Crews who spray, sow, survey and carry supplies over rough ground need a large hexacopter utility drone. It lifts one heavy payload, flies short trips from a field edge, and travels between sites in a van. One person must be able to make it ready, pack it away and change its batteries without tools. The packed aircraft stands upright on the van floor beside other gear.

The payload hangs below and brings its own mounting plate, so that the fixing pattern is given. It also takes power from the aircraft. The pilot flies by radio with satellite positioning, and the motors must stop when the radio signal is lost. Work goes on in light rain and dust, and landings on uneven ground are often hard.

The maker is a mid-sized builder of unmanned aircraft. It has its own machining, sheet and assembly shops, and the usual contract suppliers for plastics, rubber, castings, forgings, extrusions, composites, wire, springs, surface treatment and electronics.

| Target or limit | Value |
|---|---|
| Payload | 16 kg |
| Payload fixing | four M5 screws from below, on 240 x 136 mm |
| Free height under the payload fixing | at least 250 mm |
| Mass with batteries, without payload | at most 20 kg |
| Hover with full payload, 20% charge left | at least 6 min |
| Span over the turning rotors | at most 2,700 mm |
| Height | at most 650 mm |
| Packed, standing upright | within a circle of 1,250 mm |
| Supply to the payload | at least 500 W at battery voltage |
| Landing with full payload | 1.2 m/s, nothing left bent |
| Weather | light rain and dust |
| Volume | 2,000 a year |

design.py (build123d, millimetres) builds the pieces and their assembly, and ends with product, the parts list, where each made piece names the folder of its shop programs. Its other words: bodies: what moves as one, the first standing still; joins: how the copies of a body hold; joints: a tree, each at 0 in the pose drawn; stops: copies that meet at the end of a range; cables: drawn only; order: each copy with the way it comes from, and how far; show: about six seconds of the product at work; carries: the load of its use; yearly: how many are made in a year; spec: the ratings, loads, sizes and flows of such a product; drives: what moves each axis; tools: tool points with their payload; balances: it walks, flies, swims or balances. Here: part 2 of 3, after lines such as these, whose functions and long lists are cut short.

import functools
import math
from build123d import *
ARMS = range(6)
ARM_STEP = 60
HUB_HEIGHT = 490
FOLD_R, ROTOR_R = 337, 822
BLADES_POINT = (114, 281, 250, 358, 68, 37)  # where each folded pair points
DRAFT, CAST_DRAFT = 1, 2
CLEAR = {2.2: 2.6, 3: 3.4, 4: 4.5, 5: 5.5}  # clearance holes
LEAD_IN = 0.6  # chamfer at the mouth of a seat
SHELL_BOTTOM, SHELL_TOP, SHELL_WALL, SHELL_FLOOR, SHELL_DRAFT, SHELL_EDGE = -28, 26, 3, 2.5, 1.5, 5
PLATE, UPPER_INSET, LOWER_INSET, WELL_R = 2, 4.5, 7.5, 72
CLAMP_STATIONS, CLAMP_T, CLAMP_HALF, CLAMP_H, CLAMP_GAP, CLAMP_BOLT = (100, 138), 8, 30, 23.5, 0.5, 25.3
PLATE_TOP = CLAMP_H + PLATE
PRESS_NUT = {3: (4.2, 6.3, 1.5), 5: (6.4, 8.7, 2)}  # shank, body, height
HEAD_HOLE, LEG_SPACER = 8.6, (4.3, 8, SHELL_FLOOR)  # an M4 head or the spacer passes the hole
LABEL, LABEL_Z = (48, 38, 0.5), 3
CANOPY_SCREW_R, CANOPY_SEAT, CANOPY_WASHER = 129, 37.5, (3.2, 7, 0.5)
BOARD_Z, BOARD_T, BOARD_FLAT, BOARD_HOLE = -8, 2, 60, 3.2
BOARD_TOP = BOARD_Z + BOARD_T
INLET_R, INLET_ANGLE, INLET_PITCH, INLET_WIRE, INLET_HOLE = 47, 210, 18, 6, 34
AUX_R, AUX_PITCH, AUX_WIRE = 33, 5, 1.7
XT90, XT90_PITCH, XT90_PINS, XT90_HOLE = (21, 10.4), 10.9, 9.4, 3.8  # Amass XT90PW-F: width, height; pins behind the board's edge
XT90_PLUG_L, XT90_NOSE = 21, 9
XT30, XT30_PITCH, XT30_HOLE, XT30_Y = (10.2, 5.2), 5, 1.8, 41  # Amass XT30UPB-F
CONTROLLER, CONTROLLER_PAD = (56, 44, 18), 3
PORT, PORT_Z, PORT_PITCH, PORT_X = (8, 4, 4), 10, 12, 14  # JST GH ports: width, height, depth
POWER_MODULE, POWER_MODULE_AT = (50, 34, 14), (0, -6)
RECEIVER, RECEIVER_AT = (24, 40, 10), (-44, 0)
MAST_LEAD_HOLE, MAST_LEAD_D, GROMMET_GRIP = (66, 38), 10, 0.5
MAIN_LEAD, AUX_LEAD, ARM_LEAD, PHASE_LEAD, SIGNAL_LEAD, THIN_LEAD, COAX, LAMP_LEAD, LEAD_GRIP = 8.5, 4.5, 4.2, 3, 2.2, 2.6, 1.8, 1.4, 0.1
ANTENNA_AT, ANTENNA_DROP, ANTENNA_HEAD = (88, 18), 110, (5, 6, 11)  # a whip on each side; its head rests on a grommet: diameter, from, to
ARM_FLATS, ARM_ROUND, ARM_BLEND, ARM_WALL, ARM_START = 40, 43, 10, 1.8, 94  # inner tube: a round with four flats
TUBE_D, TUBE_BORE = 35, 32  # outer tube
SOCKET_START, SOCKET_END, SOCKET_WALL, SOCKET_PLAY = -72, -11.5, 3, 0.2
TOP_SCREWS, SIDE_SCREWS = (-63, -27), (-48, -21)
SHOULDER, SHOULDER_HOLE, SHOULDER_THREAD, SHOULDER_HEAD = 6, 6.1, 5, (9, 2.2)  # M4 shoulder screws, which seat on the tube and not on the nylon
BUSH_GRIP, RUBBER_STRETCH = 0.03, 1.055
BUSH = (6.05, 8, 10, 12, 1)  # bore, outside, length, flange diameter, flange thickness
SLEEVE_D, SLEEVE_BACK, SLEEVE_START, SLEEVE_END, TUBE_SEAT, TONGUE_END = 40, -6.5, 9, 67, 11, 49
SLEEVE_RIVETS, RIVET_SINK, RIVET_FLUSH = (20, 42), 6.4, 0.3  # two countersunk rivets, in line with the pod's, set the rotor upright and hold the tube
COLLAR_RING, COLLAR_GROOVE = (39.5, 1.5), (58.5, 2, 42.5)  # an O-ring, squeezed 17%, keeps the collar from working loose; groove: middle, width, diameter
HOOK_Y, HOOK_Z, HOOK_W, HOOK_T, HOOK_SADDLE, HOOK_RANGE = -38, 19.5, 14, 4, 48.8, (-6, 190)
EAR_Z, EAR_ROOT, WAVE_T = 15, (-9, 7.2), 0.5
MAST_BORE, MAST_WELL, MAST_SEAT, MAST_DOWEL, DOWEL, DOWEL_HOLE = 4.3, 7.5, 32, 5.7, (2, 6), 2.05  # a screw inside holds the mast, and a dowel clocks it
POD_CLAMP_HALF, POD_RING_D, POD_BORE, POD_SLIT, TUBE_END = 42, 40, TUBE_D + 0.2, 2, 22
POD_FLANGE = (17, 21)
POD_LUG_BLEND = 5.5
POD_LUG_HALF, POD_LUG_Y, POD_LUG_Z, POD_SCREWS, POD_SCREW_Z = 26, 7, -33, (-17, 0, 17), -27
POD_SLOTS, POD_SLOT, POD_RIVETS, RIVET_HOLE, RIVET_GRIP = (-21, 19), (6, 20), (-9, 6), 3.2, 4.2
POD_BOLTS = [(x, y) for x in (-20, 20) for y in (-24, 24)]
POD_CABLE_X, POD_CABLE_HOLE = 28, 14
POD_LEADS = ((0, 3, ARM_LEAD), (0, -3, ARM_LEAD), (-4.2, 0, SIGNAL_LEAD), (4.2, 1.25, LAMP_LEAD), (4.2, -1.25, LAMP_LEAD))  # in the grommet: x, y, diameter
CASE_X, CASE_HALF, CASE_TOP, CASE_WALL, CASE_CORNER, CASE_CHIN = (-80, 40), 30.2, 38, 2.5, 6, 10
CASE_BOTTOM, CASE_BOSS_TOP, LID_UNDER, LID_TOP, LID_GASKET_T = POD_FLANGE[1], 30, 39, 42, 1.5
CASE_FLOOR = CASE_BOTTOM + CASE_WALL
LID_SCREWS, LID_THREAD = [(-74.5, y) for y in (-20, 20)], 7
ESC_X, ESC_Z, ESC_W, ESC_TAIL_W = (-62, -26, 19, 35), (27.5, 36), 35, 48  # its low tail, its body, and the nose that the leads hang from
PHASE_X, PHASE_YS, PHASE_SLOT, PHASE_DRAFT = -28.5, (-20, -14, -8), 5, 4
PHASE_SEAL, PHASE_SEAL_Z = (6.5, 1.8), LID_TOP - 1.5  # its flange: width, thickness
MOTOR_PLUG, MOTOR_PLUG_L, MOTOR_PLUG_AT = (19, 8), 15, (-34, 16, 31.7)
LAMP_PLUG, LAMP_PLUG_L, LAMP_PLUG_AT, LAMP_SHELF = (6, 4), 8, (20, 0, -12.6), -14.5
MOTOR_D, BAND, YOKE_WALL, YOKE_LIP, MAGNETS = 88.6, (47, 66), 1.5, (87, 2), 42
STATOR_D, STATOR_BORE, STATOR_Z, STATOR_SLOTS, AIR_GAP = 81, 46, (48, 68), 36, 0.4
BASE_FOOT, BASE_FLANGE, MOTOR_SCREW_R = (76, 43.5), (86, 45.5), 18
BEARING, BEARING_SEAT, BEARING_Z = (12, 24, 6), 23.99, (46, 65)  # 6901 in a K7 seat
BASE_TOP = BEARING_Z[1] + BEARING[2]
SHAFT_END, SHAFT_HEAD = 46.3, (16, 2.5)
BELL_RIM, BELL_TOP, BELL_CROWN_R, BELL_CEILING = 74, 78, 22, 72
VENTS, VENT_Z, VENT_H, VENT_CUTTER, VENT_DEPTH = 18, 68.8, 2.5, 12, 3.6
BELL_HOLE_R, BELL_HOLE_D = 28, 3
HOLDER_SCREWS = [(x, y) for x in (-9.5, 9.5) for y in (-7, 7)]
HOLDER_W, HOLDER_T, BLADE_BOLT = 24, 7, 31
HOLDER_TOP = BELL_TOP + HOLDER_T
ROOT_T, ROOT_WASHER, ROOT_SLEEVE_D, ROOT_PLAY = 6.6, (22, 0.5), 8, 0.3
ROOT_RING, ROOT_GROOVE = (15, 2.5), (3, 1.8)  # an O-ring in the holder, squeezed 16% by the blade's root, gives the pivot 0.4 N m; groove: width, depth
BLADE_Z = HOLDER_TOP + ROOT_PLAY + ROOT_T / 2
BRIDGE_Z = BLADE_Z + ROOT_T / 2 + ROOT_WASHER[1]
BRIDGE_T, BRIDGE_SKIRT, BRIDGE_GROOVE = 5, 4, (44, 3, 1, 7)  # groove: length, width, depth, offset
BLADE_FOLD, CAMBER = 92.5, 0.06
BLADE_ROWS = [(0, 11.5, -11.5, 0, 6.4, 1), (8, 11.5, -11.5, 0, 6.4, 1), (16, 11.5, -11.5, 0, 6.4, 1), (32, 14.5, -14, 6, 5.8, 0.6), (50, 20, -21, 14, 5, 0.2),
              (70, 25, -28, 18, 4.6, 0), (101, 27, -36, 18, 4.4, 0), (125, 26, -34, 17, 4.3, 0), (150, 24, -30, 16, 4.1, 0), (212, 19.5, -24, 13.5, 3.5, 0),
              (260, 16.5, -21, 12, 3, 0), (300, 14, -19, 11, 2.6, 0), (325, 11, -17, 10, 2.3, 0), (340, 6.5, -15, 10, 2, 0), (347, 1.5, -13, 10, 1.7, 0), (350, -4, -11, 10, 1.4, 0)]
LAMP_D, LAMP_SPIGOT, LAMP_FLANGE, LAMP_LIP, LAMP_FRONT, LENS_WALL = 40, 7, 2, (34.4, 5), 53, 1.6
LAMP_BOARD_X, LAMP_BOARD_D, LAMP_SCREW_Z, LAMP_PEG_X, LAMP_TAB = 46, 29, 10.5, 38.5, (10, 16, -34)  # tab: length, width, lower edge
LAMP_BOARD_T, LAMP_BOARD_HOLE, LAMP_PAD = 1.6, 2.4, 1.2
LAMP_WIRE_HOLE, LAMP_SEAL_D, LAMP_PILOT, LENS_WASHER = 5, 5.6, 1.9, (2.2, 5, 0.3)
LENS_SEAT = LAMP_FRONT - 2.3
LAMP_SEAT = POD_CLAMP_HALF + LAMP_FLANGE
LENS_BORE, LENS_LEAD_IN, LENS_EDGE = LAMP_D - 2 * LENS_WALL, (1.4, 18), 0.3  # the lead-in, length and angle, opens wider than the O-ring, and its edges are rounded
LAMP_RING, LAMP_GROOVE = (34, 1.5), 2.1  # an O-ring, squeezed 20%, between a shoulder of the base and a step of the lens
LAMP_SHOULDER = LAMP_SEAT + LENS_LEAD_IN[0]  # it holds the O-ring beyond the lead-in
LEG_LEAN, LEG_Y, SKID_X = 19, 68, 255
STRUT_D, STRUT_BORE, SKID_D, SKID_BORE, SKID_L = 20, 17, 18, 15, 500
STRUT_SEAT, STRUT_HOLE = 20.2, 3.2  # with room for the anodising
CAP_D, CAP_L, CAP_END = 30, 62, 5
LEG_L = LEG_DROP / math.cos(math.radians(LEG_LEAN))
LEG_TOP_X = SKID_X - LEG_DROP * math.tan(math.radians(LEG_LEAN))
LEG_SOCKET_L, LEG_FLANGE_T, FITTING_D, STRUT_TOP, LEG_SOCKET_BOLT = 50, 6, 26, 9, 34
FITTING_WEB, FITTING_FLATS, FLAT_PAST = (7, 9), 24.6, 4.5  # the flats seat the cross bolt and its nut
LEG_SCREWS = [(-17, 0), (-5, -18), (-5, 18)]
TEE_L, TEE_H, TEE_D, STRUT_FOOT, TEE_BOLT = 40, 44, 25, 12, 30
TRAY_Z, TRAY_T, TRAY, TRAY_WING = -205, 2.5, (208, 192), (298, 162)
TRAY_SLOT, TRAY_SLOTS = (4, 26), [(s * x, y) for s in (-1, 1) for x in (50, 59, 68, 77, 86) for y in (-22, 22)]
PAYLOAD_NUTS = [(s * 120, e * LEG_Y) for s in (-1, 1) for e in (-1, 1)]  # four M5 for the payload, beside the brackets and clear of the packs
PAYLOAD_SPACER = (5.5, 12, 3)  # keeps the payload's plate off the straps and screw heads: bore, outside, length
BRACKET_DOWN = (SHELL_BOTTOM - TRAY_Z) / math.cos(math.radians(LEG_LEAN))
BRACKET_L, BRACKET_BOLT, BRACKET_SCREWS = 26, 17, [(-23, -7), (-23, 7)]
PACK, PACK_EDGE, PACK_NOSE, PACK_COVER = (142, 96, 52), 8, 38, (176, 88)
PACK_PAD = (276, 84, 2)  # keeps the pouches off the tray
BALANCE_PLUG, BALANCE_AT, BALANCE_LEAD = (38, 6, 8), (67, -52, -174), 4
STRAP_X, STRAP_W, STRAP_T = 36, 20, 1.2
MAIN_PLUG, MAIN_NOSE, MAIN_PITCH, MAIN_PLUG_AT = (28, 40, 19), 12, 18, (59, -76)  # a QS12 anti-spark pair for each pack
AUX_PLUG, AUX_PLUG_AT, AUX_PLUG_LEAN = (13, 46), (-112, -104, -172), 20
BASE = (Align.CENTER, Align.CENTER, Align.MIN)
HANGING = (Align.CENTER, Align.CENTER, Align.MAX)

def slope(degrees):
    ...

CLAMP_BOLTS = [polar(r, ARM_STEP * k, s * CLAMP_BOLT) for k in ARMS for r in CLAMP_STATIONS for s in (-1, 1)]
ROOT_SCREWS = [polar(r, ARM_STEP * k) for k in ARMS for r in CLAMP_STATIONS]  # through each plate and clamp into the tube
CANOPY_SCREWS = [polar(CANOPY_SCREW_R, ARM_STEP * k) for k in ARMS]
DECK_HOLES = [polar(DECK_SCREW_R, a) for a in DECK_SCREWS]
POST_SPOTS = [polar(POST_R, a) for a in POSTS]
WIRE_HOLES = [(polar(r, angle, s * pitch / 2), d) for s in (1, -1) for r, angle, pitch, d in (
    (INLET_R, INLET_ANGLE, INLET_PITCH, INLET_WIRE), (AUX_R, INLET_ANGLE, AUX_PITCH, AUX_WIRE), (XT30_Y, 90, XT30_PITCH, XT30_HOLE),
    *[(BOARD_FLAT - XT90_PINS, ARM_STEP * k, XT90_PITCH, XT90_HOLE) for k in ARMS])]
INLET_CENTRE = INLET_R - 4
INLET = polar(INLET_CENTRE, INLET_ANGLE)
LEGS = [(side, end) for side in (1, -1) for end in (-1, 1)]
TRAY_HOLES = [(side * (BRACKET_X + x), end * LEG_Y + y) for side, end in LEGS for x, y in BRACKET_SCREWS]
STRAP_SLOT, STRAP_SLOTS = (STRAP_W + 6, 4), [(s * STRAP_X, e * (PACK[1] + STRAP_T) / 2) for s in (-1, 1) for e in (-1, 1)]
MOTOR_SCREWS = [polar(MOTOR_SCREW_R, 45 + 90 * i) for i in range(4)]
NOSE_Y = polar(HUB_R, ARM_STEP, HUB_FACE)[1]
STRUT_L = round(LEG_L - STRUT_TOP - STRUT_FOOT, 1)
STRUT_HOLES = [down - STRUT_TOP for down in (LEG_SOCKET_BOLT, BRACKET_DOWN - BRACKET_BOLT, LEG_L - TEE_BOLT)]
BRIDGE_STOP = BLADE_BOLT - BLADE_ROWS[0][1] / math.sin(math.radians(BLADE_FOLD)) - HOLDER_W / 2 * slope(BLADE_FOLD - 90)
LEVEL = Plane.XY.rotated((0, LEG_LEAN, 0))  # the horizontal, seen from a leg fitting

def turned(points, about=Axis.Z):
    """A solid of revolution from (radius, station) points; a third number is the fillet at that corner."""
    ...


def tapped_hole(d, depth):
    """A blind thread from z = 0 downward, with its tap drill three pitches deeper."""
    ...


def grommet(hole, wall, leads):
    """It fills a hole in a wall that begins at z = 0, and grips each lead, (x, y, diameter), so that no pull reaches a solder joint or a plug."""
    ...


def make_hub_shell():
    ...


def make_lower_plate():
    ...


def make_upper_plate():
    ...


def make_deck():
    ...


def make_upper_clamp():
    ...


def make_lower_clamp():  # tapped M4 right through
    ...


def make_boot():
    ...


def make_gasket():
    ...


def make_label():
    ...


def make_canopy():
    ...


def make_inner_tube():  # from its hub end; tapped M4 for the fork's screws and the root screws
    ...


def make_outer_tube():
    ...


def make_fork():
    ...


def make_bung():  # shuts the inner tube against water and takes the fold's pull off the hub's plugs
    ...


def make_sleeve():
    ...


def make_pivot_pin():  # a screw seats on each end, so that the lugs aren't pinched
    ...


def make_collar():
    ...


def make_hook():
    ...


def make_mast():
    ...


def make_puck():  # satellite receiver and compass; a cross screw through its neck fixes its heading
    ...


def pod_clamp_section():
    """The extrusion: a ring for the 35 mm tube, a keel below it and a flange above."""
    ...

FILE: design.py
def make_pod_clamp():
    with BuildPart() as clamp:
        extrude(Plane.YZ * pod_clamp_section(), amount=POD_CLAMP_HALF, both=True)
        chamfer(clamp.faces().sort_by(Axis.X)[0].inner_wires()[0].edges(), LEAD_IN)
        Box(2 * POD_CLAMP_HALF, POD_SLIT, -POD_LUG_Z, align=HANGING, mode=Mode.SUBTRACT)
        with BuildSketch(Plane.XZ):
            with Locations(*[(s * (POD_LUG_HALF + 20), -POD_RING_D / 2 - 20) for s in (-1, 1)]):
                RectangleRounded(40, 40, POD_LUG_BLEND)
            with Locations(*[(x, 0) for x in POD_SLOTS]):
                SlotOverall(POD_SLOT[1], POD_SLOT[0], rotation=90)
            with Locations(*[(x, 0) for x in POD_RIVETS]):
                Circle(RIVET_HOLE / 2)
            with Locations((LAMP_PEG_X, 0)):
                Circle(CLEAR[2.2] / 2)
            with Locations(*[(x, POD_SCREW_Z) for x in POD_SCREWS]):
                Circle(2)
        extrude(amount=CASE_HALF, both=True, mode=Mode.SUBTRACT)
        with BuildSketch(Plane.XZ):
            with Locations(*[(x, POD_SCREW_Z) for x in POD_SCREWS]):
                Circle(CLEAR[4] / 2)
        extrude(amount=CASE_HALF, mode=Mode.SUBTRACT)
        with BuildSketch(Plane.XY.offset(POD_FLANGE[1])):
            with Locations(*POD_BOLTS):
                Circle(CLEAR[4] / 2)
            with Locations((POD_CABLE_X, 0)):
                Circle(POD_CABLE_HOLE / 2)
        extrude(amount=-10, mode=Mode.SUBTRACT)
    return clamp.part


def case_outline(inset=0):
    with BuildSketch() as outline:
        with Locations((sum(CASE_X) / 2, 0)):
            RectangleRounded(CASE_X[1] - CASE_X[0] - 2 * inset, 2 * (CASE_HALF - inset), CASE_CORNER - inset)
    return outline.sketch


def case_skin(wall=0):
    with BuildPart() as skin:
        top = Plane.XY.offset(CASE_TOP) * case_outline(wall)
        extrude(-top.face(), amount=CASE_TOP - CASE_BOTTOM - wall, taper=CAST_DRAFT + 0.5 * bool(wall))
        split(bisect_by=Plane((CASE_X[0] + CASE_CHIN, 0, CASE_BOTTOM), z_dir=(1, 0, 1)).offset(wall), keep=Keep.TOP)
        if wall:
            fillet(skin.edges().filter_by(lambda e: e.center().Z < CASE_BOTTOM + wall + 0.01), 1)
    return skin.part


@functools.cache
def esc_case_casting():
    with BuildPart() as case:
        add(case_skin())
        add(case_skin(CASE_WALL), mode=Mode.SUBTRACT)
        with BuildPart():  # screw bosses, tied to the walls
            for spots, top in ((POD_BOLTS, CASE_BOSS_TOP), (LID_SCREWS, CASE_TOP)):
                with BuildSketch(Plane.XY.offset(top)) as bosses:
                    with Locations(*[(x, y + math.copysign(4, y)) for x, y in spots]):
                        SlotCenterToCenter(8, 7, rotation=90)
                for face in bosses.faces():
                    extrude(-(Plane.XY.offset(top) * face), amount=top - CASE_BOTTOM, taper=-CAST_DRAFT - 0.5)
            add(case_skin(CASE_WALL / 2), mode=Mode.INTERSECT)
    return case.part


def make_esc_case():
    with BuildPart() as case:
        add(esc_case_casting())
        with BuildSketch(Plane.XY.offset(CASE_BOTTOM)):
            with Locations(*POD_BOLTS):
                Circle(CLEAR[4] / 2)
            with Locations((POD_CABLE_X, 0)):
                Circle(POD_CABLE_HOLE / 2)
        extrude(amount=CASE_BOSS_TOP - CASE_BOTTOM, mode=Mode.SUBTRACT)
        with Locations(*[(x, y, CASE_TOP) for x, y in LID_SCREWS]):
            add(tapped_hole(3, LID_THREAD), mode=Mode.SUBTRACT)
    return case.part


def make_lid_gasket():  # squeezed by a third when the lid's bosses seat
    with BuildPart() as gasket:
        with BuildSketch():
            add(case_outline())
            add(case_outline(CASE_WALL), mode=Mode.SUBTRACT)
        extrude(amount=LID_GASKET_T)
    return gasket.part


@functools.cache
def esc_lid_casting():
    with BuildPart() as lid:
        extrude(Plane.XY.offset(LID_UNDER) * case_outline(), amount=LID_TOP - LID_UNDER, taper=CAST_DRAFT)
        with Locations(*[(x, y, LID_UNDER) for x, y in POD_BOLTS]):
            Cone(3.2, 3.5, LID_UNDER - CASE_BOSS_TOP, align=HANGING)
        with Locations(*[(x, y, LID_UNDER) for x, y in LID_SCREWS]):
            Cone(2.8, 2.9, LID_UNDER - CASE_TOP, align=HANGING)
        with Locations((0, 0, LID_TOP)):  # pilot for the motor's base
            Cone(BEARING[1] / 2 - 0.05, BEARING[1] / 2 - 0.15, 1.5, align=BASE)
        with Locations((0, 0, LID_TOP + 1.5)):
            Cone(8.6, 9, 2.5, align=HANGING, mode=Mode.SUBTRACT)
        extrude(Plane.XY.offset(LID_UNDER) * phase_slot(PHASE_SLOT), amount=LID_TOP - LID_UNDER, taper=-PHASE_DRAFT, mode=Mode.SUBTRACT)
        extrude(Plane.XY.offset(PHASE_SEAL_Z) * phase_slot(PHASE_SEAL[0]), amount=LID_TOP - PHASE_SEAL_Z, taper=-PHASE_DRAFT, mode=Mode.SUBTRACT)
    return lid.part


def phase_slot(width):
    """The way through the lid for the motor's leads."""
    with BuildSketch() as slot:
        with Locations((PHASE_X, PHASE_YS[1])):
            SlotCenterToCenter(PHASE_YS[-1] - PHASE_YS[0], width, rotation=90)
    return slot.sketch


def make_phase_seal():  # it lines the lid's slot, and the motor's foot squeezes its flange by a sixth
    with BuildPart() as seal:
        extrude(Plane.XY.offset(LID_UNDER) * phase_slot(PHASE_SLOT + GROMMET_GRIP), amount=PHASE_SEAL_Z - LID_UNDER, taper=-PHASE_DRAFT)
        extrude(Plane.XY.offset(PHASE_SEAL_Z) * phase_slot(PHASE_SEAL[0]), amount=PHASE_SEAL[1])
        with Locations(*[(PHASE_X, y, LID_TOP) for y in PHASE_YS]):
            Hole((PHASE_LEAD - LEAD_GRIP) / 2)
    return seal.part


def make_esc_lid():
    with BuildPart() as lid:
        add(esc_lid_casting())
        with BuildSketch(Plane.XY.offset(LID_TOP)):
            with Locations(*POD_BOLTS):
                Circle(2)
            with Locations(*MOTOR_SCREWS):
                Circle(CLEAR[4] / 2)
            with Locations(*LID_SCREWS):
                Circle(CLEAR[3] / 2)
        extrude(amount=CASE_BOSS_TOP - LID_TOP, mode=Mode.SUBTRACT)
    return lid.part


def make_esc():  # potted on its heat spreader, with the motor's socket over its tail
    (tail, back, front, nose), (low, top) = ESC_X, ESC_Z
    with BuildPart() as esc:
        for start, end, width, bottom, high in ((tail, back, ESC_TAIL_W, CASE_FLOOR, low), (back, front, ESC_W, CASE_FLOOR, top), (front, nose, ESC_W, low, top)):
            with Locations(((start + end) / 2, 0, bottom)):
                Box(end - start, width, high - bottom, align=BASE)
        with Locations(Pos(*MOTOR_PLUG_AT) * Rot(0, -90, 90)):
            add(plug_socket(MOTOR_PLUG, back - MOTOR_PLUG_AT[0], MOTOR_PLUG_L / 2))
    return esc.part


def make_pod_grommet():  # shuts the case's floor and grips the leads; z = 0 is the floor
    r, depth = (POD_CABLE_HOLE + GROMMET_GRIP) / 2, CASE_FLOOR - POD_BORE / 2
    with BuildPart() as part:
        add(turned([(0, -depth), (r - 0.6, -depth), (r, 0.6 - depth), (r, 0), (r + 0.6, 0), (r + 0.6, 1.2), (0, 1.2)]))
        for x, y, d in POD_LEADS:
            with Locations((x, y)):
                Hole((d - LEAD_GRIP) / 2)
    return part.part


def base_profile():
    """The motor base's outside, (radius, height), from its foot to the top of the stator seat."""
    seat = STATOR_BORE / 2 - 0.02
    return [(BASE_FOOT[0] / 2, LID_TOP), (BASE_FOOT[0] / 2, BASE_FOOT[1]), (BASE_FLANGE[0] / 2, BASE_FOOT[1]), (BASE_FLANGE[0] / 2, BASE_FLANGE[1]),
            (seat + 2, BASE_FLANGE[1]), (seat + 2, STATOR_Z[0]), (seat, STATOR_Z[0]), (seat, BASE_TOP - 0.6), (seat - 0.6, BASE_TOP)]


def base_bore():
    """Its two bearing seats and the shoulder between them, from the top down."""
    r, low = BEARING_SEAT / 2, BEARING_Z[0] + BEARING[2]
    return [(r + 0.4, BASE_TOP), (r, BASE_TOP - 0.4), (r, BEARING_Z[1]), (r - 1.5, BEARING_Z[1]), (r - 1.5, low), (r, low), (r, LID_TOP + 0.4), (r + 0.4, LID_TOP)]


def make_motor_base():
    with BuildPart() as base:
        add(turned(base_profile() + base_bore()))
        with Locations(*[Pos(x, y, LID_TOP) * Rot(180, 0, 0) for x, y in MOTOR_SCREWS]):
            add(tapped_hole(4, 9), mode=Mode.SUBTRACT)
        with Locations(*[(PHASE_X, y, LID_TOP) for y in PHASE_YS]):
            Cylinder(CLEAR[3] / 2, 5, align=BASE, mode=Mode.SUBTRACT)
    return base.part


def make_stator():  # 81 x 20 stack with 36 wound teeth
    with BuildPart() as stator:
        with BuildSketch(Plane.XY.offset(STATOR_Z[0])):
            with PolarLocations(STATOR_D / 2, STATOR_SLOTS):
                Rectangle(3, 5.4)
            Circle(STATOR_D / 2, mode=Mode.INTERSECT)
            Circle(STATOR_BORE / 2 + 5.5)
            Circle(STATOR_BORE / 2, mode=Mode.SUBTRACT)
        extrude(amount=STATOR_Z[1] - STATOR_Z[0])
        with BuildSketch(Plane.XY.offset(STATOR_Z[0] - 2)):
            with PolarLocations(STATOR_BORE / 2 + 10.7, STATOR_SLOTS):
                Rectangle(11, 4.4)
        extrude(amount=STATOR_Z[1] - STATOR_Z[0] + 4)
    return stator.part


def make_magnet_yoke():  # steel ring with 42 bonded magnets
    outer, inner = MOTOR_D / 2, MOTOR_D / 2 - YOKE_WALL
    with BuildPart() as yoke:
        add(turned([(inner, BAND[0]), (outer, BAND[0]), (outer, BAND[1]), (YOKE_LIP[0] / 2, BAND[1]), (YOKE_LIP[0] / 2, BAND[1] + YOKE_LIP[1]), (inner, BAND[1] + YOKE_LIP[1])]))
        with BuildSketch(Plane.XY.offset(STATOR_Z[0])):
            with PolarLocations(STATOR_D / 2 + AIR_GAP, MAGNETS):
                Rectangle(2, 5, align=(Align.MIN, Align.CENTER))
        extrude(amount=STATOR_Z[1] - STATOR_Z[0] - 0.2)
    return yoke.part


def bell_top():
    """The bell's outside, (radius, height), from the shaft's bore to the skirt's edge."""
    return [(BEARING[0] / 2 + 0.3, BELL_TOP), (BELL_CROWN_R, BELL_TOP), (MOTOR_D / 2 - 0.6, BELL_RIM), (MOTOR_D / 2, BELL_RIM - 0.6), (MOTOR_D / 2, BAND[1])]


def bell_underside():
    """From the skirt's edge in to the shaft's bore."""
    lip, inner = YOKE_LIP[0] / 2 + 0.02, MOTOR_D / 2 - YOKE_WALL
    return [(lip, BAND[1]), (lip, BAND[1] + YOKE_LIP[1]), (inner, BAND[1] + YOKE_LIP[1]), (inner, BELL_CEILING), (BEARING[0] / 2, BELL_CEILING)]


def make_bell():
    with BuildPart() as bell:
        add(turned(bell_top() + bell_underside() + [(BEARING[0] / 2, BELL_TOP - 0.3)]))
        with BuildSketch(Plane.XY.offset(VENT_Z)):  # cooling vents round the rim
            with PolarLocations(MOTOR_D / 2 + VENT_CUTTER / 2 - VENT_DEPTH, VENTS):
                Circle(VENT_CUTTER / 2)
        extrude(amount=VENT_H, mode=Mode.SUBTRACT)
        with BuildSketch(Plane.XY.offset(BELL_TOP)):
            with Locations(*HOLDER_SCREWS):
                Circle(1.5)
            with Locations((0, BELL_HOLE_R), (0, -BELL_HOLE_R)):
                Circle(BELL_HOLE_D / 2)
        extrude(amount=BASE_TOP - BELL_TOP, mode=Mode.SUBTRACT)
    return bell.part


def shaft_profile():
    """(radius, height) from the tapped end to the head, which centres the blade holder."""
    r, head, top = BEARING[0] / 2, SHAFT_HEAD[0] / 2 - 0.02, BELL_TOP + SHAFT_HEAD[1]
    return [(r - 0.4, SHAFT_END), (r, SHAFT_END + 0.4), (r, BASE_TOP + 0.3), (r + 0.015, BASE_TOP + 0.8), (r + 0.015, BELL_TOP), (head, BELL_TOP), (head, top - 0.4), (head - 0.4, top)]


def make_shaft():
    with BuildPart() as shaft:
        add(turned([(0, SHAFT_END), *shaft_profile(), (0, BELL_TOP + SHAFT_HEAD[1])]))
        with Locations(Pos(0, 0, SHAFT_END) * Rot(180, 0, 0)):
            add(tapped_hole(5, 10), mode=Mode.SUBTRACT)
    return shaft.part


SPACER = (BEARING[0] + 0.2, 15, BEARING_Z[1] - BEARING_Z[0] - BEARING[2])  # bore, outside, length
ROOT_SLEEVE = (5.2, ROOT_SLEEVE_D - 0.05, BRIDGE_Z - HOLDER_TOP)


def ring(bore, outside, length):
    with BuildPart() as part:
        Cylinder(outside / 2, length, align=BASE)
        Hole(bore / 2)
    return part.part


def make_bearing_spacer():
    return ring(*SPACER)


def make_root_sleeve():
    return ring(*ROOT_SLEEVE)


def make_root_washer():
    return ring(ROOT_SLEEVE_D + 0.1, *ROOT_WASHER)


def make_blade_holder():
    with BuildPart() as holder:
        with BuildSketch():
            SlotCenterToCenter(2 * BLADE_BOLT, HOLDER_W)
        extrude(amount=HOLDER_T)
        Hole(SHAFT_HEAD[0] / 2)
        chamfer(holder.edges().group_by(Axis.Z)[0], 0.4)
        with Locations(*HOLDER_SCREWS):
            Hole(CLEAR[3] / 2)
        with Locations((-BLADE_BOLT, 0), (BLADE_BOLT, 0)):
            Hole(2.5)
        with Locations((-BLADE_BOLT, 0, HOLDER_T - ROOT_GROOVE[1]), (BLADE_BOLT, 0, HOLDER_T - ROOT_GROOVE[1])):  # grooves for the friction rings
            add(ring(sum(ROOT_RING) - ROOT_GROOVE[0], sum(ROOT_RING) + ROOT_GROOVE[0], ROOT_GROOVE[1]), mode=Mode.SUBTRACT)
    return holder.part


def make_bridge():  # its skirt stops the folded blades
    length, width, depth, aside = BRIDGE_GROOVE
    with BuildPart() as bridge:
        with BuildSketch():
            SlotCenterToCenter(2 * BLADE_BOLT, HOLDER_W)
        extrude(amount=BRIDGE_T)
        chamfer(bridge.edges().group_by(Axis.Z)[-1], 1)
        Box(2 * BRIDGE_STOP, HOLDER_W, BRIDGE_SKIRT, align=HANGING)
        with BuildSketch(Plane.XY.offset(BRIDGE_T)):
            with Locations((0, aside), (0, -aside)):
                SlotOverall(length, width)
        extrude(amount=-depth, mode=Mode.SUBTRACT)
        with Locations((-BLADE_BOLT, 0), (BLADE_BOLT, 0)):
            Hole(CLEAR[5] / 2)
    return bridge.part


def blade_point(row, along, side, hand):
    """A point of a blade's section: along the chord from the leading edge, on the upper (1), mean (0) or lower (-1) line."""
    x, lead, trail, pitch, thickness, square = row
    foil = 1.48 * math.sqrt(along) - 0.63 * along - 1.76 * along ** 2 + 1.42 * along ** 3 - 0.51 * along ** 4
    flat = 0.48 * (1 - abs(2 * along - 1) ** 4) ** 0.45
    half = thickness * (square * flat + (1 - square) * foil) + 0.4 * along ** 4
    y = lead + (trail - lead) * along
    camber = CAMBER * (1 - square) * (lead - trail) * 4 * along * (1 - along)
    return (x, hand * y, y * slope(pitch) + camber + side * half)


@functools.cache
def blade(hand):
    """hand 1 turns anticlockwise from above. Root and shank are solid: they carry 1950 N at full speed."""
    stations = [(1 - math.cos(math.pi * i / 10)) / 2 for i in range(11)]
    loop = [(along, 1) for along in reversed(stations)] + [(along, -1) for along in stations[1:]]
    sections = []
    for row in BLADE_ROWS:
        points = [Vector(blade_point(row, along, side, hand)) for along, side in loop]
        sections.append(Face(Wire([Edge.make_spline(points, parameters=list(range(len(points)))), Edge.make_line(points[-1], points[0])])))
    r, half = HOLDER_W / 2, ROOT_T / 2
    with BuildPart() as part:
        loft(sections)
        add(turned([(0, -half), (r - 0.6, -half), (r - 0.1, 0.6 - half), (r, 0), (r - 0.1, half - 0.6), (r - 0.6, half), (0, half)]))
        Hole(ROOT_SLEEVE_D / 2 + 0.05)
    return part.part


def make_blade_ccw():
    return blade(1)


def make_blade_cw():
    return blade(-1)


@functools.cache
def lamp_base_moulding():
    spigot, lip, back = POD_BORE / 2 - 0.15, LAMP_LIP[0] / 2, POD_CLAMP_HALF - LAMP_SPIGOT
    tab_l, tab_w, tab_z = LAMP_TAB
    with BuildPart() as base:
        add(turned([(0, POD_CLAMP_HALF), (spigot - 2.2, POD_CLAMP_HALF, LAMP_FLANGE / 2), (spigot - 2, back), (spigot - 0.5, back), (spigot - 0.1, back + 0.5), (spigot, POD_CLAMP_HALF),
                    (LAMP_D / 2, POD_CLAMP_HALF), (LAMP_D / 2, LAMP_SEAT), (LENS_BORE / 2, LAMP_SEAT), (LENS_BORE / 2 - 0.1, LAMP_SHOULDER), (lip, LAMP_SHOULDER, LENS_EDGE),
                    (lip - 0.05, LAMP_SEAT + LAMP_LIP[1] - 0.6), (lip - 0.4, LAMP_SEAT + LAMP_LIP[1]), (lip - 1.6, LAMP_SEAT + LAMP_LIP[1]), (lip - 1.7, LAMP_SEAT, LAMP_FLANGE / 2),
                    (0, LAMP_SEAT)], Axis.X))
        with BuildSketch(Plane.YZ.offset(POD_CLAMP_HALF)):  # a tongue that covers the clamp's slit, stops the tube's end and carries the lamp's socket
            Circle(spigot - 0.15)
            with Locations((0, LAMP_SHELF)):
                Rectangle(tab_w - 2, LAMP_D, align=(Align.CENTER, Align.MAX), mode=Mode.INTERSECT)
        extrude(amount=TUBE_END - POD_CLAMP_HALF, taper=0.6)
        with BuildSketch(Plane.YZ.offset(POD_CLAMP_HALF)):  # the tab under the lamp
            with Locations((0, tab_z)):
                RectangleRounded(tab_w, -tab_z - LAMP_D / 2 + 4, 3, align=(Align.CENTER, Align.MIN))
        extrude(amount=LAMP_FLANGE)
        for inset, mode in ((0, Mode.ADD), (2, Mode.SUBTRACT)):
            with BuildSketch(Plane.YZ.offset(POD_CLAMP_HALF)):
                with Locations((0, tab_z + inset)):
                    RectangleRounded(tab_w - 2 * inset, -tab_z - POD_RING_D / 2 - 0.5 - 2 * inset, 3 - inset, align=(Align.CENTER, Align.MIN))
            extrude(amount=-tab_l, taper=-DRAFT if inset else DRAFT, mode=mode)
        with BuildSketch(Plane.YZ.offset(POD_CLAMP_HALF)):  # bosses for the lens screws, pads for the two side screws
            with Locations((0, LAMP_SCREW_Z), (0, -LAMP_SCREW_Z)):
                Circle(2.5)
            with Locations((spigot - 2.6, 0), (2.6 - spigot, 0)):
                Rectangle(3.6, 4.4)
        extrude(amount=0.5 - LAMP_SPIGOT, taper=DRAFT)
        with BuildSketch(Plane.YZ.offset(LAMP_SEAT)):
            with Locations((0, LAMP_SCREW_Z), (0, -LAMP_SCREW_Z)):
                Circle(2.5)
        extrude(amount=LAMP_BOARD_X - LAMP_SEAT)
        with BuildSketch(Plane.YZ.offset(LAMP_BOARD_X)):
            with Locations((0, LAMP_SCREW_Z), (0, -LAMP_SCREW_Z)):
                Circle(LAMP_PILOT / 2)
        extrude(amount=-8, mode=Mode.SUBTRACT)
        with BuildSketch(Plane.YZ.offset(POD_CLAMP_HALF)):
            Circle(LAMP_WIRE_HOLE / 2)
        extrude(amount=LAMP_FLANGE, mode=Mode.SUBTRACT)
    return base.part


def make_lamp_base():
    with BuildPart() as base:
        add(lamp_base_moulding())
        with Locations((LAMP_PEG_X, 0, 0)):
            Cylinder(LAMP_PILOT / 2, LAMP_D, rotation=(90, 0, 0), mode=Mode.SUBTRACT)
    return base.part


@functools.cache
def make_lens():
    r, inside, front = LAMP_D / 2, LAMP_LIP[0] / 2 + 0.1, LAMP_FRONT - LENS_WALL
    board_top, step, (lead, angle) = LAMP_BOARD_X + LAMP_BOARD_T, LAMP_SHOULDER + LAMP_GROOVE, LENS_LEAD_IN
    with BuildPart() as lens:
        add(turned([(r, LAMP_SEAT), (r - 0.2, LAMP_FRONT - 1), (r - 1.2, LAMP_FRONT), (0, LAMP_FRONT), (0, front), (inside - 0.1, front, LENS_WALL / 2), (inside, step),
                    (LENS_BORE / 2, step, LENS_EDGE), (LENS_BORE / 2, LAMP_SHOULDER, LENS_EDGE), (LENS_BORE / 2 + lead * slope(angle), LAMP_SEAT, LENS_EDGE)], Axis.X))
        for z in (LAMP_SCREW_Z, -LAMP_SCREW_Z):  # screw wells that hold the board down
            with Locations((0, 0, z)):
                add(turned([(0, board_top), (3.6, board_top), (3.9, front + 0.5), (0, front + 0.5)], Axis.X))
                fillet(lens.edges(Select.NEW), LENS_WALL / 4)
                add(turned([(0, board_top), (CLEAR[2.2] / 2, board_top), (CLEAR[2.2] / 2, LENS_SEAT), (2.6, LENS_SEAT), (2.65, LAMP_FRONT), (0, LAMP_FRONT)], Axis.X), mode=Mode.SUBTRACT)
    return lens.part


def make_lamp_seal():  # shuts the lamp round its two wires
    with BuildPart() as seal:
        Cylinder(LAMP_SEAL_D / 2, LAMP_FLANGE, align=BASE)
        Cylinder(LAMP_WIRE_HOLE / 2 + 1, 1, align=HANGING)
        with Locations((LAMP_PAD, 0), (-LAMP_PAD, 0)):
            Hole((LAMP_LEAD - LEAD_GRIP) / 2)
    return seal.part


def make_lamp_board():
    with BuildPart() as board:
        Cylinder(LAMP_BOARD_D / 2, LAMP_BOARD_T, align=BASE)
        with Locations((0, LAMP_SCREW_Z), (0, -LAMP_SCREW_Z)):
            Hole(LAMP_BOARD_HOLE / 2)
    return board.part


# ---------------------------------------------------------------- Landing gear, tray and packs

def on_strut(x, y):
    """Where a point of a level flange lies, seen along the strut."""
    return (x * math.cos(math.radians(LEG_LEAN)), y)


def leg_fitting(length, corners, way):
    """A cored ring round the strut, with a level flange at the origin and a web that the drill takes out. way: -1 if the ring hangs below the flange."""
    level = LEVEL if way > 0 else -LEVEL
    start = Plane((0, 0, -14 * way), x_dir=(1, 0, 0), z_dir=(0, 0, way))
    with BuildPart() as fitting:
        with BuildSketch() as outline:
            Polygon(*[on_strut(x, y) for x, y in corners], align=None)
            offset(amount=6.3)
        extrude(start * outline.sketch, amount=36, taper=CAST_DRAFT)
        split(bisect_by=level.offset(LEG_FLANGE_T), keep=Keep.BOTTOM)
        with Locations(start):
            Cone(fitting_radius(-14, length), fitting_radius(length, length), length + 14, align=BASE)
        split(bisect_by=level, keep=Keep.TOP)
        mouth, (near, far) = STRUT_D / 2 - 0.5, FITTING_WEB
        with Locations(Plane((0, 0, 0), x_dir=(1, 0, 0), z_dir=(0, 0, way))):
            add(turned([(0, far), (mouth - (length - far) * slope(1.5), far), (mouth, length), (0, length)]), mode=Mode.SUBTRACT)
            add(turned([(0, -5), (STRUT_BORE / 2 - 0.3, -5), (STRUT_BORE / 2 - 0.8, near), (0, near)]), mode=Mode.SUBTRACT)
    return fitting.part


def fitting_radius(along, length):
    return FITTING_D / 2 - 0.4 + (length - along) * slope(DRAFT)


def fitting_cuts(length, bolt, way):
    """What is cut away at a fitting's mouth: the lead-in, two flats, and the cross bolt's hole."""
    r, flat = STRUT_SEAT / 2, length - bolt + FLAT_PAST
    with BuildPart() as cuts:
        with Locations(Plane((0, 0, way * length), x_dir=(1, 0, 0), z_dir=(0, 0, way))):
            Cone(r - 1, r + LEAD_IN, 1 + LEAD_IN, align=HANGING)
            with GridLocations(1, FITTING_FLATS + 4, 1, 2):
                Box(FITTING_D, 4, flat, align=HANGING)
        with Locations((0, 0, way * bolt)):
            Cylinder(CLEAR[3] / 2, FITTING_D, rotation=(90, 0, 0))
    return cuts.part


@functools.cache
def leg_socket_casting():
    return leg_fitting(LEG_SOCKET_L, [*LEG_SCREWS[:2], (4, 0), LEG_SCREWS[2]], -1)

def make_leg_socket():
    with BuildPart() as socket:
        add(leg_socket_casting())
        with Locations((0, 0, -STRUT_TOP)):
            Cylinder(STRUT_SEAT / 2, LEG_SOCKET_L, align=HANGING, mode=Mode.SUBTRACT)
        Cylinder(STRUT_BORE / 2, 30, mode=Mode.SUBTRACT)
        add(fitting_cuts(LEG_SOCKET_L, LEG_SOCKET_BOLT, -1), mode=Mode.SUBTRACT)
        with BuildSketch(LEVEL):
            with Locations(*LEG_SCREWS):
                Circle(2)
        extrude(amount=-LEG_FLANGE_T, mode=Mode.SUBTRACT)
    return socket.part


@functools.cache
def tray_bracket_casting():
    return leg_fitting(BRACKET_L, [*reversed(BRACKET_SCREWS), (0, -5), (0, 5)], 1)


def make_tray_bracket():
    with BuildPart() as bracket:
        add(tray_bracket_casting())
        Cylinder(STRUT_SEAT / 2, 3 * BRACKET_L, mode=Mode.SUBTRACT)
        add(fitting_cuts(BRACKET_L, BRACKET_BOLT, 1), mode=Mode.SUBTRACT)
        with BuildSketch(LEVEL):
            with Locations(*BRACKET_SCREWS):
                Circle(2)
        extrude(amount=LEG_FLANGE_T, mode=Mode.SUBTRACT)
    return bracket.part


@functools.cache
def tee_moulding():
    with BuildPart() as tee:
        Cylinder(TEE_D / 2 + 0.3, TEE_L, rotation=(90, 0, 0))
        Cylinder(TEE_D / 2, TEE_H, align=BASE)
        chamfer([*tee.edges().group_by(Axis.Y)[0], *tee.edges().group_by(Axis.Y)[-1], *tee.edges().group_by(Axis.Z)[-1]], 1)
        with Locations(Rot(90, 0, 0), Rot(-90, 0, 0)):  # the taper is the skid's bond line
            Cone(SKID_D / 2 + 0.03, SKID_D / 2 + 0.23, TEE_L / 2, align=BASE, mode=Mode.SUBTRACT)
        with Locations((0, 0, STRUT_FOOT)):
            Cone(STRUT_D / 2 - 0.7, STRUT_D / 2 - 0.1, TEE_H - STRUT_FOOT, align=BASE, mode=Mode.SUBTRACT)
        with Locations((0, 0, TEE_H)):
            Cone(STRUT_SEAT / 2 - 1, STRUT_SEAT / 2 + LEAD_IN, 1 + LEAD_IN, align=HANGING, mode=Mode.SUBTRACT)
        Cone(STRUT_BORE / 2 - 0.6, STRUT_BORE / 2 - 0.3, STRUT_FOOT, align=BASE, mode=Mode.SUBTRACT)
    return tee.part


def make_tee():
    with BuildPart() as tee:
        add(tee_moulding())
        with Locations((0, 0, STRUT_FOOT)):
            Cylinder(STRUT_SEAT / 2, TEE_H, align=BASE, mode=Mode.SUBTRACT)
        with Locations((0, 0, TEE_BOLT)):
            Cylinder(CLEAR[3] / 2, 2 * TEE_D, rotation=(90, 0, 0), mode=Mode.SUBTRACT)
    return tee.part


def make_strut():
    with BuildPart() as strut:
        Cylinder(STRUT_D / 2, STRUT_L, align=HANGING)
        Hole(STRUT_BORE / 2)
        with Locations(*[(0, 0, -down) for down in STRUT_HOLES]):
            Cylinder(STRUT_HOLE / 2, 2 * STRUT_D, rotation=(90, 0, 0), mode=Mode.SUBTRACT)
    return strut.part


def make_skid():
    with BuildPart() as skid:
        Cylinder(SKID_D / 2, SKID_L)
        Hole(SKID_BORE / 2)
    return skid.part


def make_skid_cap():  # z = 0 is where the skid's end stops
    with BuildPart() as cap:
        with Locations((0, 0, CAP_END)):
            Cylinder(CAP_D / 2, CAP_L, align=HANGING)
        fillet(cap.edges().group_by(Axis.Z)[-1], 6)
        chamfer(cap.edges().group_by(Axis.Z)[0], 6, 3, reference=cap.faces().filter_by(GeomType.CYLINDER)[0])
        Cylinder(SKID_D / 2 / RUBBER_STRETCH, CAP_L, align=HANGING, mode=Mode.SUBTRACT)
    return cap.part


def make_tray():
    with BuildPart() as tray:
        with BuildSketch() as outline:
            Rectangle(*TRAY)
            Rectangle(*TRAY_WING)
            fillet(outline.vertices(), 4)
            with Locations(*TRAY_SLOTS):
                SlotOverall(TRAY_SLOT[1], TRAY_SLOT[0], rotation=90, mode=Mode.SUBTRACT)
            with Locations(*STRAP_SLOTS):
                SlotOverall(*STRAP_SLOT, mode=Mode.SUBTRACT)
            with Locations(*TRAY_HOLES):
                Circle(CLEAR[4] / 2, mode=Mode.SUBTRACT)
            with Locations(*PAYLOAD_NUTS):
                Circle(PRESS_NUT[5][0] / 2, mode=Mode.SUBTRACT)
        extrude(amount=TRAY_T)
    return tray.part


def make_pack_cover():
    with BuildPart() as cover:
        with BuildSketch():
            RectangleRounded(*PACK_COVER, 4)
        extrude(amount=PLATE)
    return cover.part


def make_pack_pad():
    with BuildPart() as pad:
        with BuildSketch():
            RectangleRounded(*PACK_PAD[:2], 6)
        extrude(amount=PACK_PAD[2])
    return pad.part


def make_pack():  # 6S 12 Ah; its protection board and thermistor are inside
    with BuildPart() as pack:
        Box(*PACK, align=BASE)
        fillet(pack.edges().filter_by(Axis.Y).group_by(Axis.X)[-1].sort_by(Axis.Z)[-1], PACK_NOSE)
        fillet(pack.edges().filter_by(lambda e: abs(e.center().Y) > 1 or e.center().Z < 1 or e.center().X < 1 - PACK[0] / 2), PACK_EDGE)
    return pack.part


def make_balance_plug():
    with BuildPart() as plug:
        Box(*BALANCE_PLUG, align=(Align.CENTER, Align.MAX, Align.CENTER))
        with Locations((0, -BALANCE_PLUG[1], 0)):
            with GridLocations(7.6, 1, 4, 1):
                Box(2.4, 6, BALANCE_PLUG[2], mode=Mode.SUBTRACT)
    return plug.part


def make_strap():  # drawn tight round cover, pack and tray
    high = TRAY_T + PACK_PAD[2] + PACK[2] + PLATE
    with BuildPart() as strap:
        for grow, mode in ((STRAP_T, Mode.ADD), (0, Mode.SUBTRACT)):
            with BuildSketch(Plane.YZ) as loop:
                with Locations((0, high / 2 - TRAY_T)):
                    Rectangle(PACK[1] + 2 * grow, high + 2 * grow)
                fillet(loop.vertices().group_by(Axis.Y)[-1], 4 + grow)
                fillet(loop.vertices().group_by(Axis.Y)[0], 1 + grow)
            extrude(amount=STRAP_W / 2, both=True, mode=mode)
    return strap.part


# ---------------------------------------------------------------- Electronics and plugs

def board_outline():
    with BuildSketch() as outline:
        RegularPolygon(BOARD_FLAT, 6, major_radius=False, rotation=30)
        fillet(outline.vertices(), 6)
    return outline.sketch


def make_distribution_board():
    with BuildPart() as board:
        extrude(board_outline(), amount=BOARD_T)
        with Locations(*POST_SPOTS):
            Hole(BOARD_HOLE / 2)
        for at, d in WIRE_HOLES:
            with Locations(at):
                Hole(d / 2)
    return board.part


def keyed(width, height):
    """The outline of an Amass plug: two corners are cut off, so that it goes in one way only."""
    with BuildSketch() as outline:
        Rectangle(width, height)
        chamfer(outline.vertices().group_by(Axis.X)[0], height / 4)
    return outline.sketch


def plug_socket(size, body, nose):
    """A socket from z = -body to 0, and its nose beyond."""
    with BuildPart() as socket:
        extrude(keyed(*size), amount=-body)
        extrude(keyed(size[0] - 2, size[1] - 2), amount=nose)
    return socket.part


def plug_shell(size, length, nose):
    with BuildPart() as plug:
        extrude(keyed(*size), amount=length)
        extrude(keyed(size[0] - 1.9, size[1] - 1.9), amount=nose + 0.2, mode=Mode.SUBTRACT)
    return plug.part


def make_xt90_socket():
    return plug_socket(XT90, XT90_PINS + 2, XT90_NOSE)


def make_xt90_plug():
    return plug_shell(XT90, XT90_PLUG_L, XT90_NOSE)


def make_xt30_socket():
    return plug_socket(XT30, 4, 5)


def make_xt30_plug():
    return plug_shell(XT30, 10, 5)


def make_main_socket():  # the shrouded half, on a pack's leads
    return plug_socket(MAIN_PLUG[1:], MAIN_PLUG[0], MAIN_NOSE)


def make_main_plug():  # the half with the pins, on the tray
    return plug_shell(MAIN_PLUG[1:], MAIN_PLUG[0], MAIN_NOSE)


def make_motor_plug():
    return plug_shell(MOTOR_PLUG, MOTOR_PLUG_L, MOTOR_PLUG_L / 2)


def make_lamp_socket():
    return plug_socket(LAMP_PLUG, LAMP_PLUG_L, LAMP_PLUG_L / 2)


def make_lamp_plug():
    return plug_shell(LAMP_PLUG, LAMP_PLUG_L, LAMP_PLUG_L / 2)


def make_aux_plug():
    d, length = AUX_PLUG
    return turned([(0, 0), (d / 2 - 2, 0), (d / 2, -10), (d / 2, -length), (d / 2 - 1.5, -length), (d / 2 - 1.5, 10 - length), (0, 10 - length)])


def module(size):
    with BuildPart() as case:
        with BuildSketch():
            RectangleRounded(*size[:2], 3)
        extrude(amount=size[2])
        chamfer(case.edges().group_by(Axis.Z)[-1], 1)
    return case.part


# The flight controller's ports, (x, y, the way out): one for each arm, then the two pucks, the power module and the receiver.
PORTS = [(s * CONTROLLER[0] / 2, n * PORT_PITCH, 90 - 90 * s) for s, n in ((1, 0), (1, 1), (-1, 1), (-1, 0), (-1, -1), (1, -1))]
PORTS += [(s * PORT_X, e * CONTROLLER[1] / 2, 90 * e) for e in (1, -1) for s in (1, -1)]


def make_flight_controller():
    with BuildPart() as controller:
        add(module(CONTROLLER))
        with Locations(*[Pos(x, y, PORT_Z - BOARD_TOP - CONTROLLER_PAD) * Rot(0, 0, way) for x, y, way in PORTS]):
            Box(2 * PORT[2], PORT[0], PORT[1], mode=Mode.SUBTRACT)
    return controller.part


def make_signal_plug():
    with BuildPart() as plug:
        Box(2 * PORT[2], PORT[0] + 0.04, PORT[1])
    return plug.part


def make_damping_pad():
    with BuildPart() as pad:
        with BuildSketch():
            RectangleRounded(CONTROLLER[0] - 6, CONTROLLER[1] - 6, 4)
        extrude(amount=CONTROLLER_PAD)
    return pad.part


def make_power_module():
    return module(POWER_MODULE)


def make_receiver():
    return module(RECEIVER)


def make_hub_grommet():
    return grommet(INLET_HOLE, SHELL_FLOOR + PLATE, [(AUX_R - INLET_CENTRE, 0, AUX_LEAD), *[(INLET_R - INLET_CENTRE, s * INLET_PITCH / 2, MAIN_LEAD) for s in (1, -1)]])


def make_lead_grommet():
    return grommet(MAST_LEAD_D, SHELL_FLOOR + PLATE, [(0, 0, THIN_LEAD)])


def make_antenna():  # z = 0 is the shell's underside
    r, (head, low, high) = THIN_LEAD / 2, ANTENNA_HEAD
    return turned([(0, -ANTENNA_DROP), (r / 2, -ANTENNA_DROP), (r, 1 - ANTENNA_DROP), (r, low), (head / 2, low), (head / 2, high), (0, high)])


# ---------------------------------------------------------------- Standard parts

def screw(d, length, head, socket_af, socket_depth):
    """head: its outline from the rim of the bearing face to the axis."""
    with BuildPart() as part:
        add(turned([(0, -length), (0.38 * d, -length), (d / 2, 0.12 * d - length), (d / 2, 0), *head]))
        with BuildSketch(Plane.XY.offset(head[-1][1])):
            RegularPolygon(socket_af / 2, 6, major_radius=False)
        extrude(amount=-socket_depth, mode=Mode.SUBTRACT)
    return part.part


def make_cap_screw(d, length):  # ISO 4762
    r, key = {3: (2.75, 2.5), 4: (3.5, 3)}[d]
    return screw(d, length, [(r, 0), (r, 0.9 * d), (r - 0.1 * d, d), (0, d)], key, 0.55 * d)


def make_button_screw(d, length):  # ISO 7380
    r, h, key = 0.95 * d, 0.55 * d, {3: 2, 4: 2.5, 5: 3}[d]
    return screw(d, length, [(r, 0), (r, 0.15 * h), (0.9 * r, 0.4 * h), (0.45 * r, h), (0, h)], key, 0.6 * h)


def make_shoulder_screw():  # M4; z = 0 is under the head
    r, h = SHOULDER_HEAD[0] / 2, SHOULDER_HEAD[1]
    with BuildPart() as part:
        add(screw(4, SOCKET_WALL + SHOULDER_THREAD, [(r, 0), (r, h - 0.6), (r - 0.6, h), (0, h)], 3, 2))
        Cylinder(SHOULDER / 2, SOCKET_WALL, align=HANGING)
    return part.part


def make_dowel():  # ISO 2338
    with BuildPart() as dowel:
        Cylinder(DOWEL[0] / 2, DOWEL[1], align=BASE)
        chamfer(dowel.edges().filter_by(GeomType.CIRCLE), 0.2)
    return dowel.part


def make_tapping_screw(d, length):  # pan head
    with BuildPart() as part:
        add(turned([(0, -length), (0.1 * d, -length), (d / 2, 0.8 * d - length), (d / 2, 0), (0.95 * d, 0), (0.95 * d, 0.48 * d), (0.62 * d, 0.83 * d), (0, 0.83 * d)]))
        with Locations((0, 0, 0.83 * d)):
            Box(d, 0.2 * d, 0.45 * d, align=HANGING, mode=Mode.SUBTRACT)
            Box(0.2 * d, d, 0.45 * d, align=HANGING, mode=Mode.SUBTRACT)
    return part.part


def make_lock_nut(d):  # ISO 10511
    flats, hexagon, high = {3: (5.5, 2.4, 4), 4: (7, 3.2, 5)}[d]
    with BuildPart() as nut:
        with BuildSketch():
            RegularPolygon(flats / 2, 6, major_radius=False)
        extrude(amount=hexagon)
        with Locations((0, 0, hexagon)):
            Cone(0.47 * flats, 0.4 * flats, high - hexagon, align=BASE)
        Hole(d / 2)
    return nut.part


def make_press_nut(d):
    shank, body, high = PRESS_NUT[d]
    return turned([(d / 2, -0.9), (shank / 2, -0.9), (shank / 2, 0), (body / 2, 0), (body / 2, high), (d / 2, high)])


def make_bush():  # flange from z = 0 up
    bore, outside, length, flange_d, flange_t = BUSH
    end = flange_t - length
    return turned([(bore / 2, end), (outside / 2 - 0.3, end), (outside / 2, end + 0.6), (outside / 2, 0), (flange_d / 2, 0), (flange_d / 2, flange_t),
                   (bore / 2 + 0.3, flange_t), (bore / 2, flange_t - 0.3)])


def make_inner_ring():
    return ring(BEARING[0], 15.8, BEARING[2])


def make_outer_ring():  # with its balls and seals
    return turned([(8, 0.3), (10.4, 0.3), (10.4, 0), (BEARING[1] / 2, 0), (BEARING[1] / 2, BEARING[2]), (10.4, BEARING[2]), (10.4, BEARING[2] - 0.3), (8, BEARING[2] - 0.3)])


def make_rivet():  # as set
    return turned([(0, 1.8), (1.6, 1.3), (2.6, 0), (1.5, 0), (1.5, -RIVET_GRIP), (2.6, -RIVET_GRIP), (1.6, -RIVET_GRIP - 1.3), (0, -RIVET_GRIP - 1.8)])


def make_sleeve_rivet():  # as set, swollen to its hole; z = 0 is the sleeve's outside
    r, head, grip = RIVET_HOLE / 2, RIVET_SINK / 2 - RIVET_FLUSH, (SLEEVE_D - TUBE_BORE) / 2 + 0.15
    return turned([(0, -RIVET_FLUSH), (head, -RIVET_FLUSH), (r, r - RIVET_SINK / 2), (r, -grip), (r + 0.5, -grip), (r + 0.5, -grip - 1.2), (r - 0.4, -grip - 2.4), (0, -grip - 2.4)])


def make_o_ring(bore, cord):
    with BuildPart() as o_ring:
        Torus((bore + cord) / 2, cord / 2)
    return o_ring.part


# ---------------------------------------------------------------- Where things stand

HUB = Pos(0, 0, HUB_HEIGHT)
FLIP = Rot(180, 0, 0)
TO_X, TO_Y, TO_MINUS_Y = Rot(0, 90, 0), Rot(-90, 0, 0), Rot(90, 0, 0)  # turn a piece's z to that direction
ARM = [HUB * Rot(0, 0, ARM_STEP * k) for k in ARMS]
FOLD = [arm * Pos(FOLD_R, 0, 0) for arm in ARM]
POD = [arm * Pos(ROTOR_R, 0, 0) for arm in ARM]
ROTOR = [POD[k] * Rot(0, 0, BLADES_POINT[k] - 90 - ARM_STEP * k) for k in ARMS]
BOLT = [rotor * Pos(s * BLADE_BOLT, 0, 0) for rotor in ROTOR for s in (1, -1)]
BLADE = [BOLT[i] * Pos(0, 0, BLADE_Z) * Rot(0, 0, 180 - BLADE_FOLD if i % 2 else BLADE_FOLD) for i in range(2 * len(ARMS))]
HOOK = [fold * Pos(0, HOOK_Y, 0) for fold in FOLD]
MAST_ARMS = (0, 3)
SOCKET_FACE = ARM_FLATS / 2 + SOCKET_WALL
MAST = [FOLD[k] * Pos(TOP_SCREWS[0], 0, SOCKET_FACE) for k in MAST_ARMS]
LEG = [HUB * Pos(side * LEG_TOP_X, end * LEG_Y, SHELL_BOTTOM) * Rot(0, 0, 90 - 90 * side) * Rot(0, -LEG_LEAN, 0) for side, end in LEGS]
CROSS_BOLTS = [(leg * Pos(0, 0, -down), r) for leg in LEG for down, r in (
    (LEG_SOCKET_BOLT, FITTING_FLATS / 2), (BRACKET_DOWN - BRACKET_BOLT, FITTING_FLATS / 2), (LEG_L - TEE_BOLT, TEE_D / 2))]
SKID = [Pos(s * SKID_X, 0, CAP_D / 2) for s in (1, -1)]
CLAMP = [arm * Pos(r - CLAMP_T / 2, 0, 0) * TO_X for arm in ARM for r in CLAMP_STATIONS]
XT90_AT = [arm * Pos(BOARD_FLAT, 0, BOARD_TOP + XT90[1] / 2) * TO_X * Rot(0, 0, 90) for arm in ARM]
XT30_AT = HUB * Pos(0, XT30_Y, BOARD_TOP + 4)
MAIN_AT = [HUB * Pos(s * MAIN_PLUG_AT[0], MAIN_PLUG_AT[1], TRAY_Z + MAIN_PLUG[2] / 2) * Rot(0, 0, 90 + 90 * s) * TO_X * Rot(0, 0, 90) for s in (1, -1)]
AUX_AT = HUB * Pos(*AUX_PLUG_AT) * Rot(0, AUX_PLUG_LEAN, 0)
LABEL_AT = HUB * Pos(0, (SHELL_TOP - LABEL_Z) * slope(SHELL_DRAFT) - NOSE_Y, LABEL_Z) * Rot(90 + SHELL_DRAFT, 0, 0)
DECK_TOP = PLATE_TOP + PLATE
PACK_X = PACK[0] / 2 + 0.5

if __name__ == "__main__":
    cap = {size: make_cap_screw(*size) for size in ((3, 12), (4, 10), (4, 20), (4, 35), (4, 40), (4, 55))}
    button = {size: make_button_screw(*size) for size in ((3, 8), (3, 10), (3, 14), (3, 16), (3, 35), (4, 8), (4, 10), (4, 14), (5, 8), (5, 20))}
    board_screw, lens_screw, lamp_screw = make_tapping_screw(2.9, 9.5), make_tapping_screw(2.2, 9.5), make_tapping_screw(2.2, 6.5)
    nut = {d: make_lock_nut(d) for d in (3, 4)}
    press_nut, payload_nut, bush, rivet, inner_ring, outer_ring = make_press_nut(3), make_press_nut(5), make_bush(), make_rivet(), make_inner_ring(), make_outer_ring()
    shoulder_screw, dowel, sleeve_rivet, collar_ring, leg_spacer = make_shoulder_screw(), make_dowel(), make_sleeve_rivet(), make_o_ring(*COLLAR_RING), ring(*LEG_SPACER)
    o_ring, root_ring, lamp_seal, canopy_washer, lens_washer = make_o_ring(*LAMP_RING), make_o_ring(*ROOT_RING), make_lamp_seal(), ring(*CANOPY_WASHER), ring(*LENS_WASHER)
    wave_washer, shaft_washer, shim = ring(4.3, 9, WAVE_T), ring(5.3, 15, 1.2), ring(12.1, 18, BELL_CEILING - BASE_TOP)
    upper_clamp, lower_clamp, boot, inner_tube, outer_tube = make_upper_clamp(), make_lower_clamp(), make_boot(), make_inner_tube(), make_outer_tube()
    fork, sleeve, pivot_pin, collar, hook, mast, puck = make_fork(), make_sleeve(), make_pivot_pin(), make_collar(), make_hook(), make_mast(), make_puck()
    pod_clamp, esc_case, esc_lid, esc, pod_grommet = make_pod_clamp(), make_esc_case(), make_esc_lid(), make_esc(), make_pod_grommet()
    motor_base, stator, magnet_yoke, bell, shaft, spacer = make_motor_base(), make_stator(), make_magnet_yoke(), make_bell(), make_shaft(), make_bearing_spacer()
    holder, bridge, root_sleeve, root_washer, blade_ccw, blade_cw = make_blade_holder(), make_bridge(), make_root_sleeve(), make_root_washer(), make_blade_ccw(), make_blade_cw()
    lamp_base, lamp_board, lens = make_lamp_base(), make_lamp_board(), make_lens()
    leg_socket, tray_bracket, tee, strut, skid, skid_cap = make_leg_socket(), make_tray_bracket(), make_tee(), make_strut(), make_skid(), make_skid_cap()
    hub_grommet, lead_grommet, bung, lid_gasket, phase_seal, antenna = make_hub_grommet(), make_lead_grommet(), make_bung(), make_lid_gasket(), make_phase_seal(), make_antenna()
    pack, balance_plug, strap, payload_spacer = make_pack(), make_balance_plug(), make_strap(), ring(*PAYLOAD_SPACER)
    xt90_socket, xt90_plug, signal_plug, main_socket, main_plug = make_xt90_socket(), make_xt90_plug(), make_signal_plug(), make_main_socket(), make_main_plug()
    motor_plug, lamp_socket, lamp_plug = make_motor_plug(), make_lamp_socket(), make_lamp_plug()
    assembly = Compound(children=[
        HUB * make_hub_shell(),  # Hub shell-1
        HUB * Pos(0, 0, -PLATE_TOP) * make_lower_plate(),  # Lower plate-1
        HUB * Pos(0, 0, CLAMP_H) * make_upper_plate(),  # Upper plate-1
        HUB * Pos(0, 0, PLATE_TOP) * make_deck(),  # Deck-1
        HUB * Pos(0, 0, SHELL_TOP) * make_gasket(),  # Canopy gasket-1
        HUB * make_canopy(),  # Canopy-1
        LABEL_AT * make_label(),  # Label-1
        *[at * Rot(0, 0, -90) * lower_clamp for at in CLAMP],  # Lower clamp
        *[at * Rot(0, 0, 90) * upper_clamp for at in CLAMP],  # Upper clamp
        *[HUB * Pos(x, y, -PLATE_TOP) * FLIP * button[4, 10] for x, y in CLAMP_BOLTS],  # Floor screw
        *[HUB * Pos(x, y, PLATE_TOP) * cap[4, 35] for x, y in CLAMP_BOLTS],  # Clamp bolt
        *[HUB * Pos(x, y) * turn * Pos(0, 0, PLATE_TOP) * button[4, 10] for turn in (FLIP, Rot(0, 0, 0)) for x, y in ROOT_SCREWS],  # Root screw
        *[HUB * Pos(x, y, CLAMP_H) * FLIP * press_nut for x, y in CANOPY_SCREWS + DECK_HOLES],  # Press nut
        *[HUB * Pos(x, y, CANOPY_SEAT) * canopy_washer for x, y in CANOPY_SCREWS],  # Canopy washer
        *[HUB * Pos(x, y, CANOPY_SEAT + CANOPY_WASHER[2]) * button[3, 16] for x, y in CANOPY_SCREWS],  # Canopy screw
        *[HUB * Pos(x, y, DECK_TOP) * button[3, 8] for x, y in DECK_HOLES],  # Deck screw
        HUB * Pos(*INLET, SHELL_BOTTOM) * Rot(0, 0, INLET_ANGLE) * hub_grommet,  # Hub grommet-1
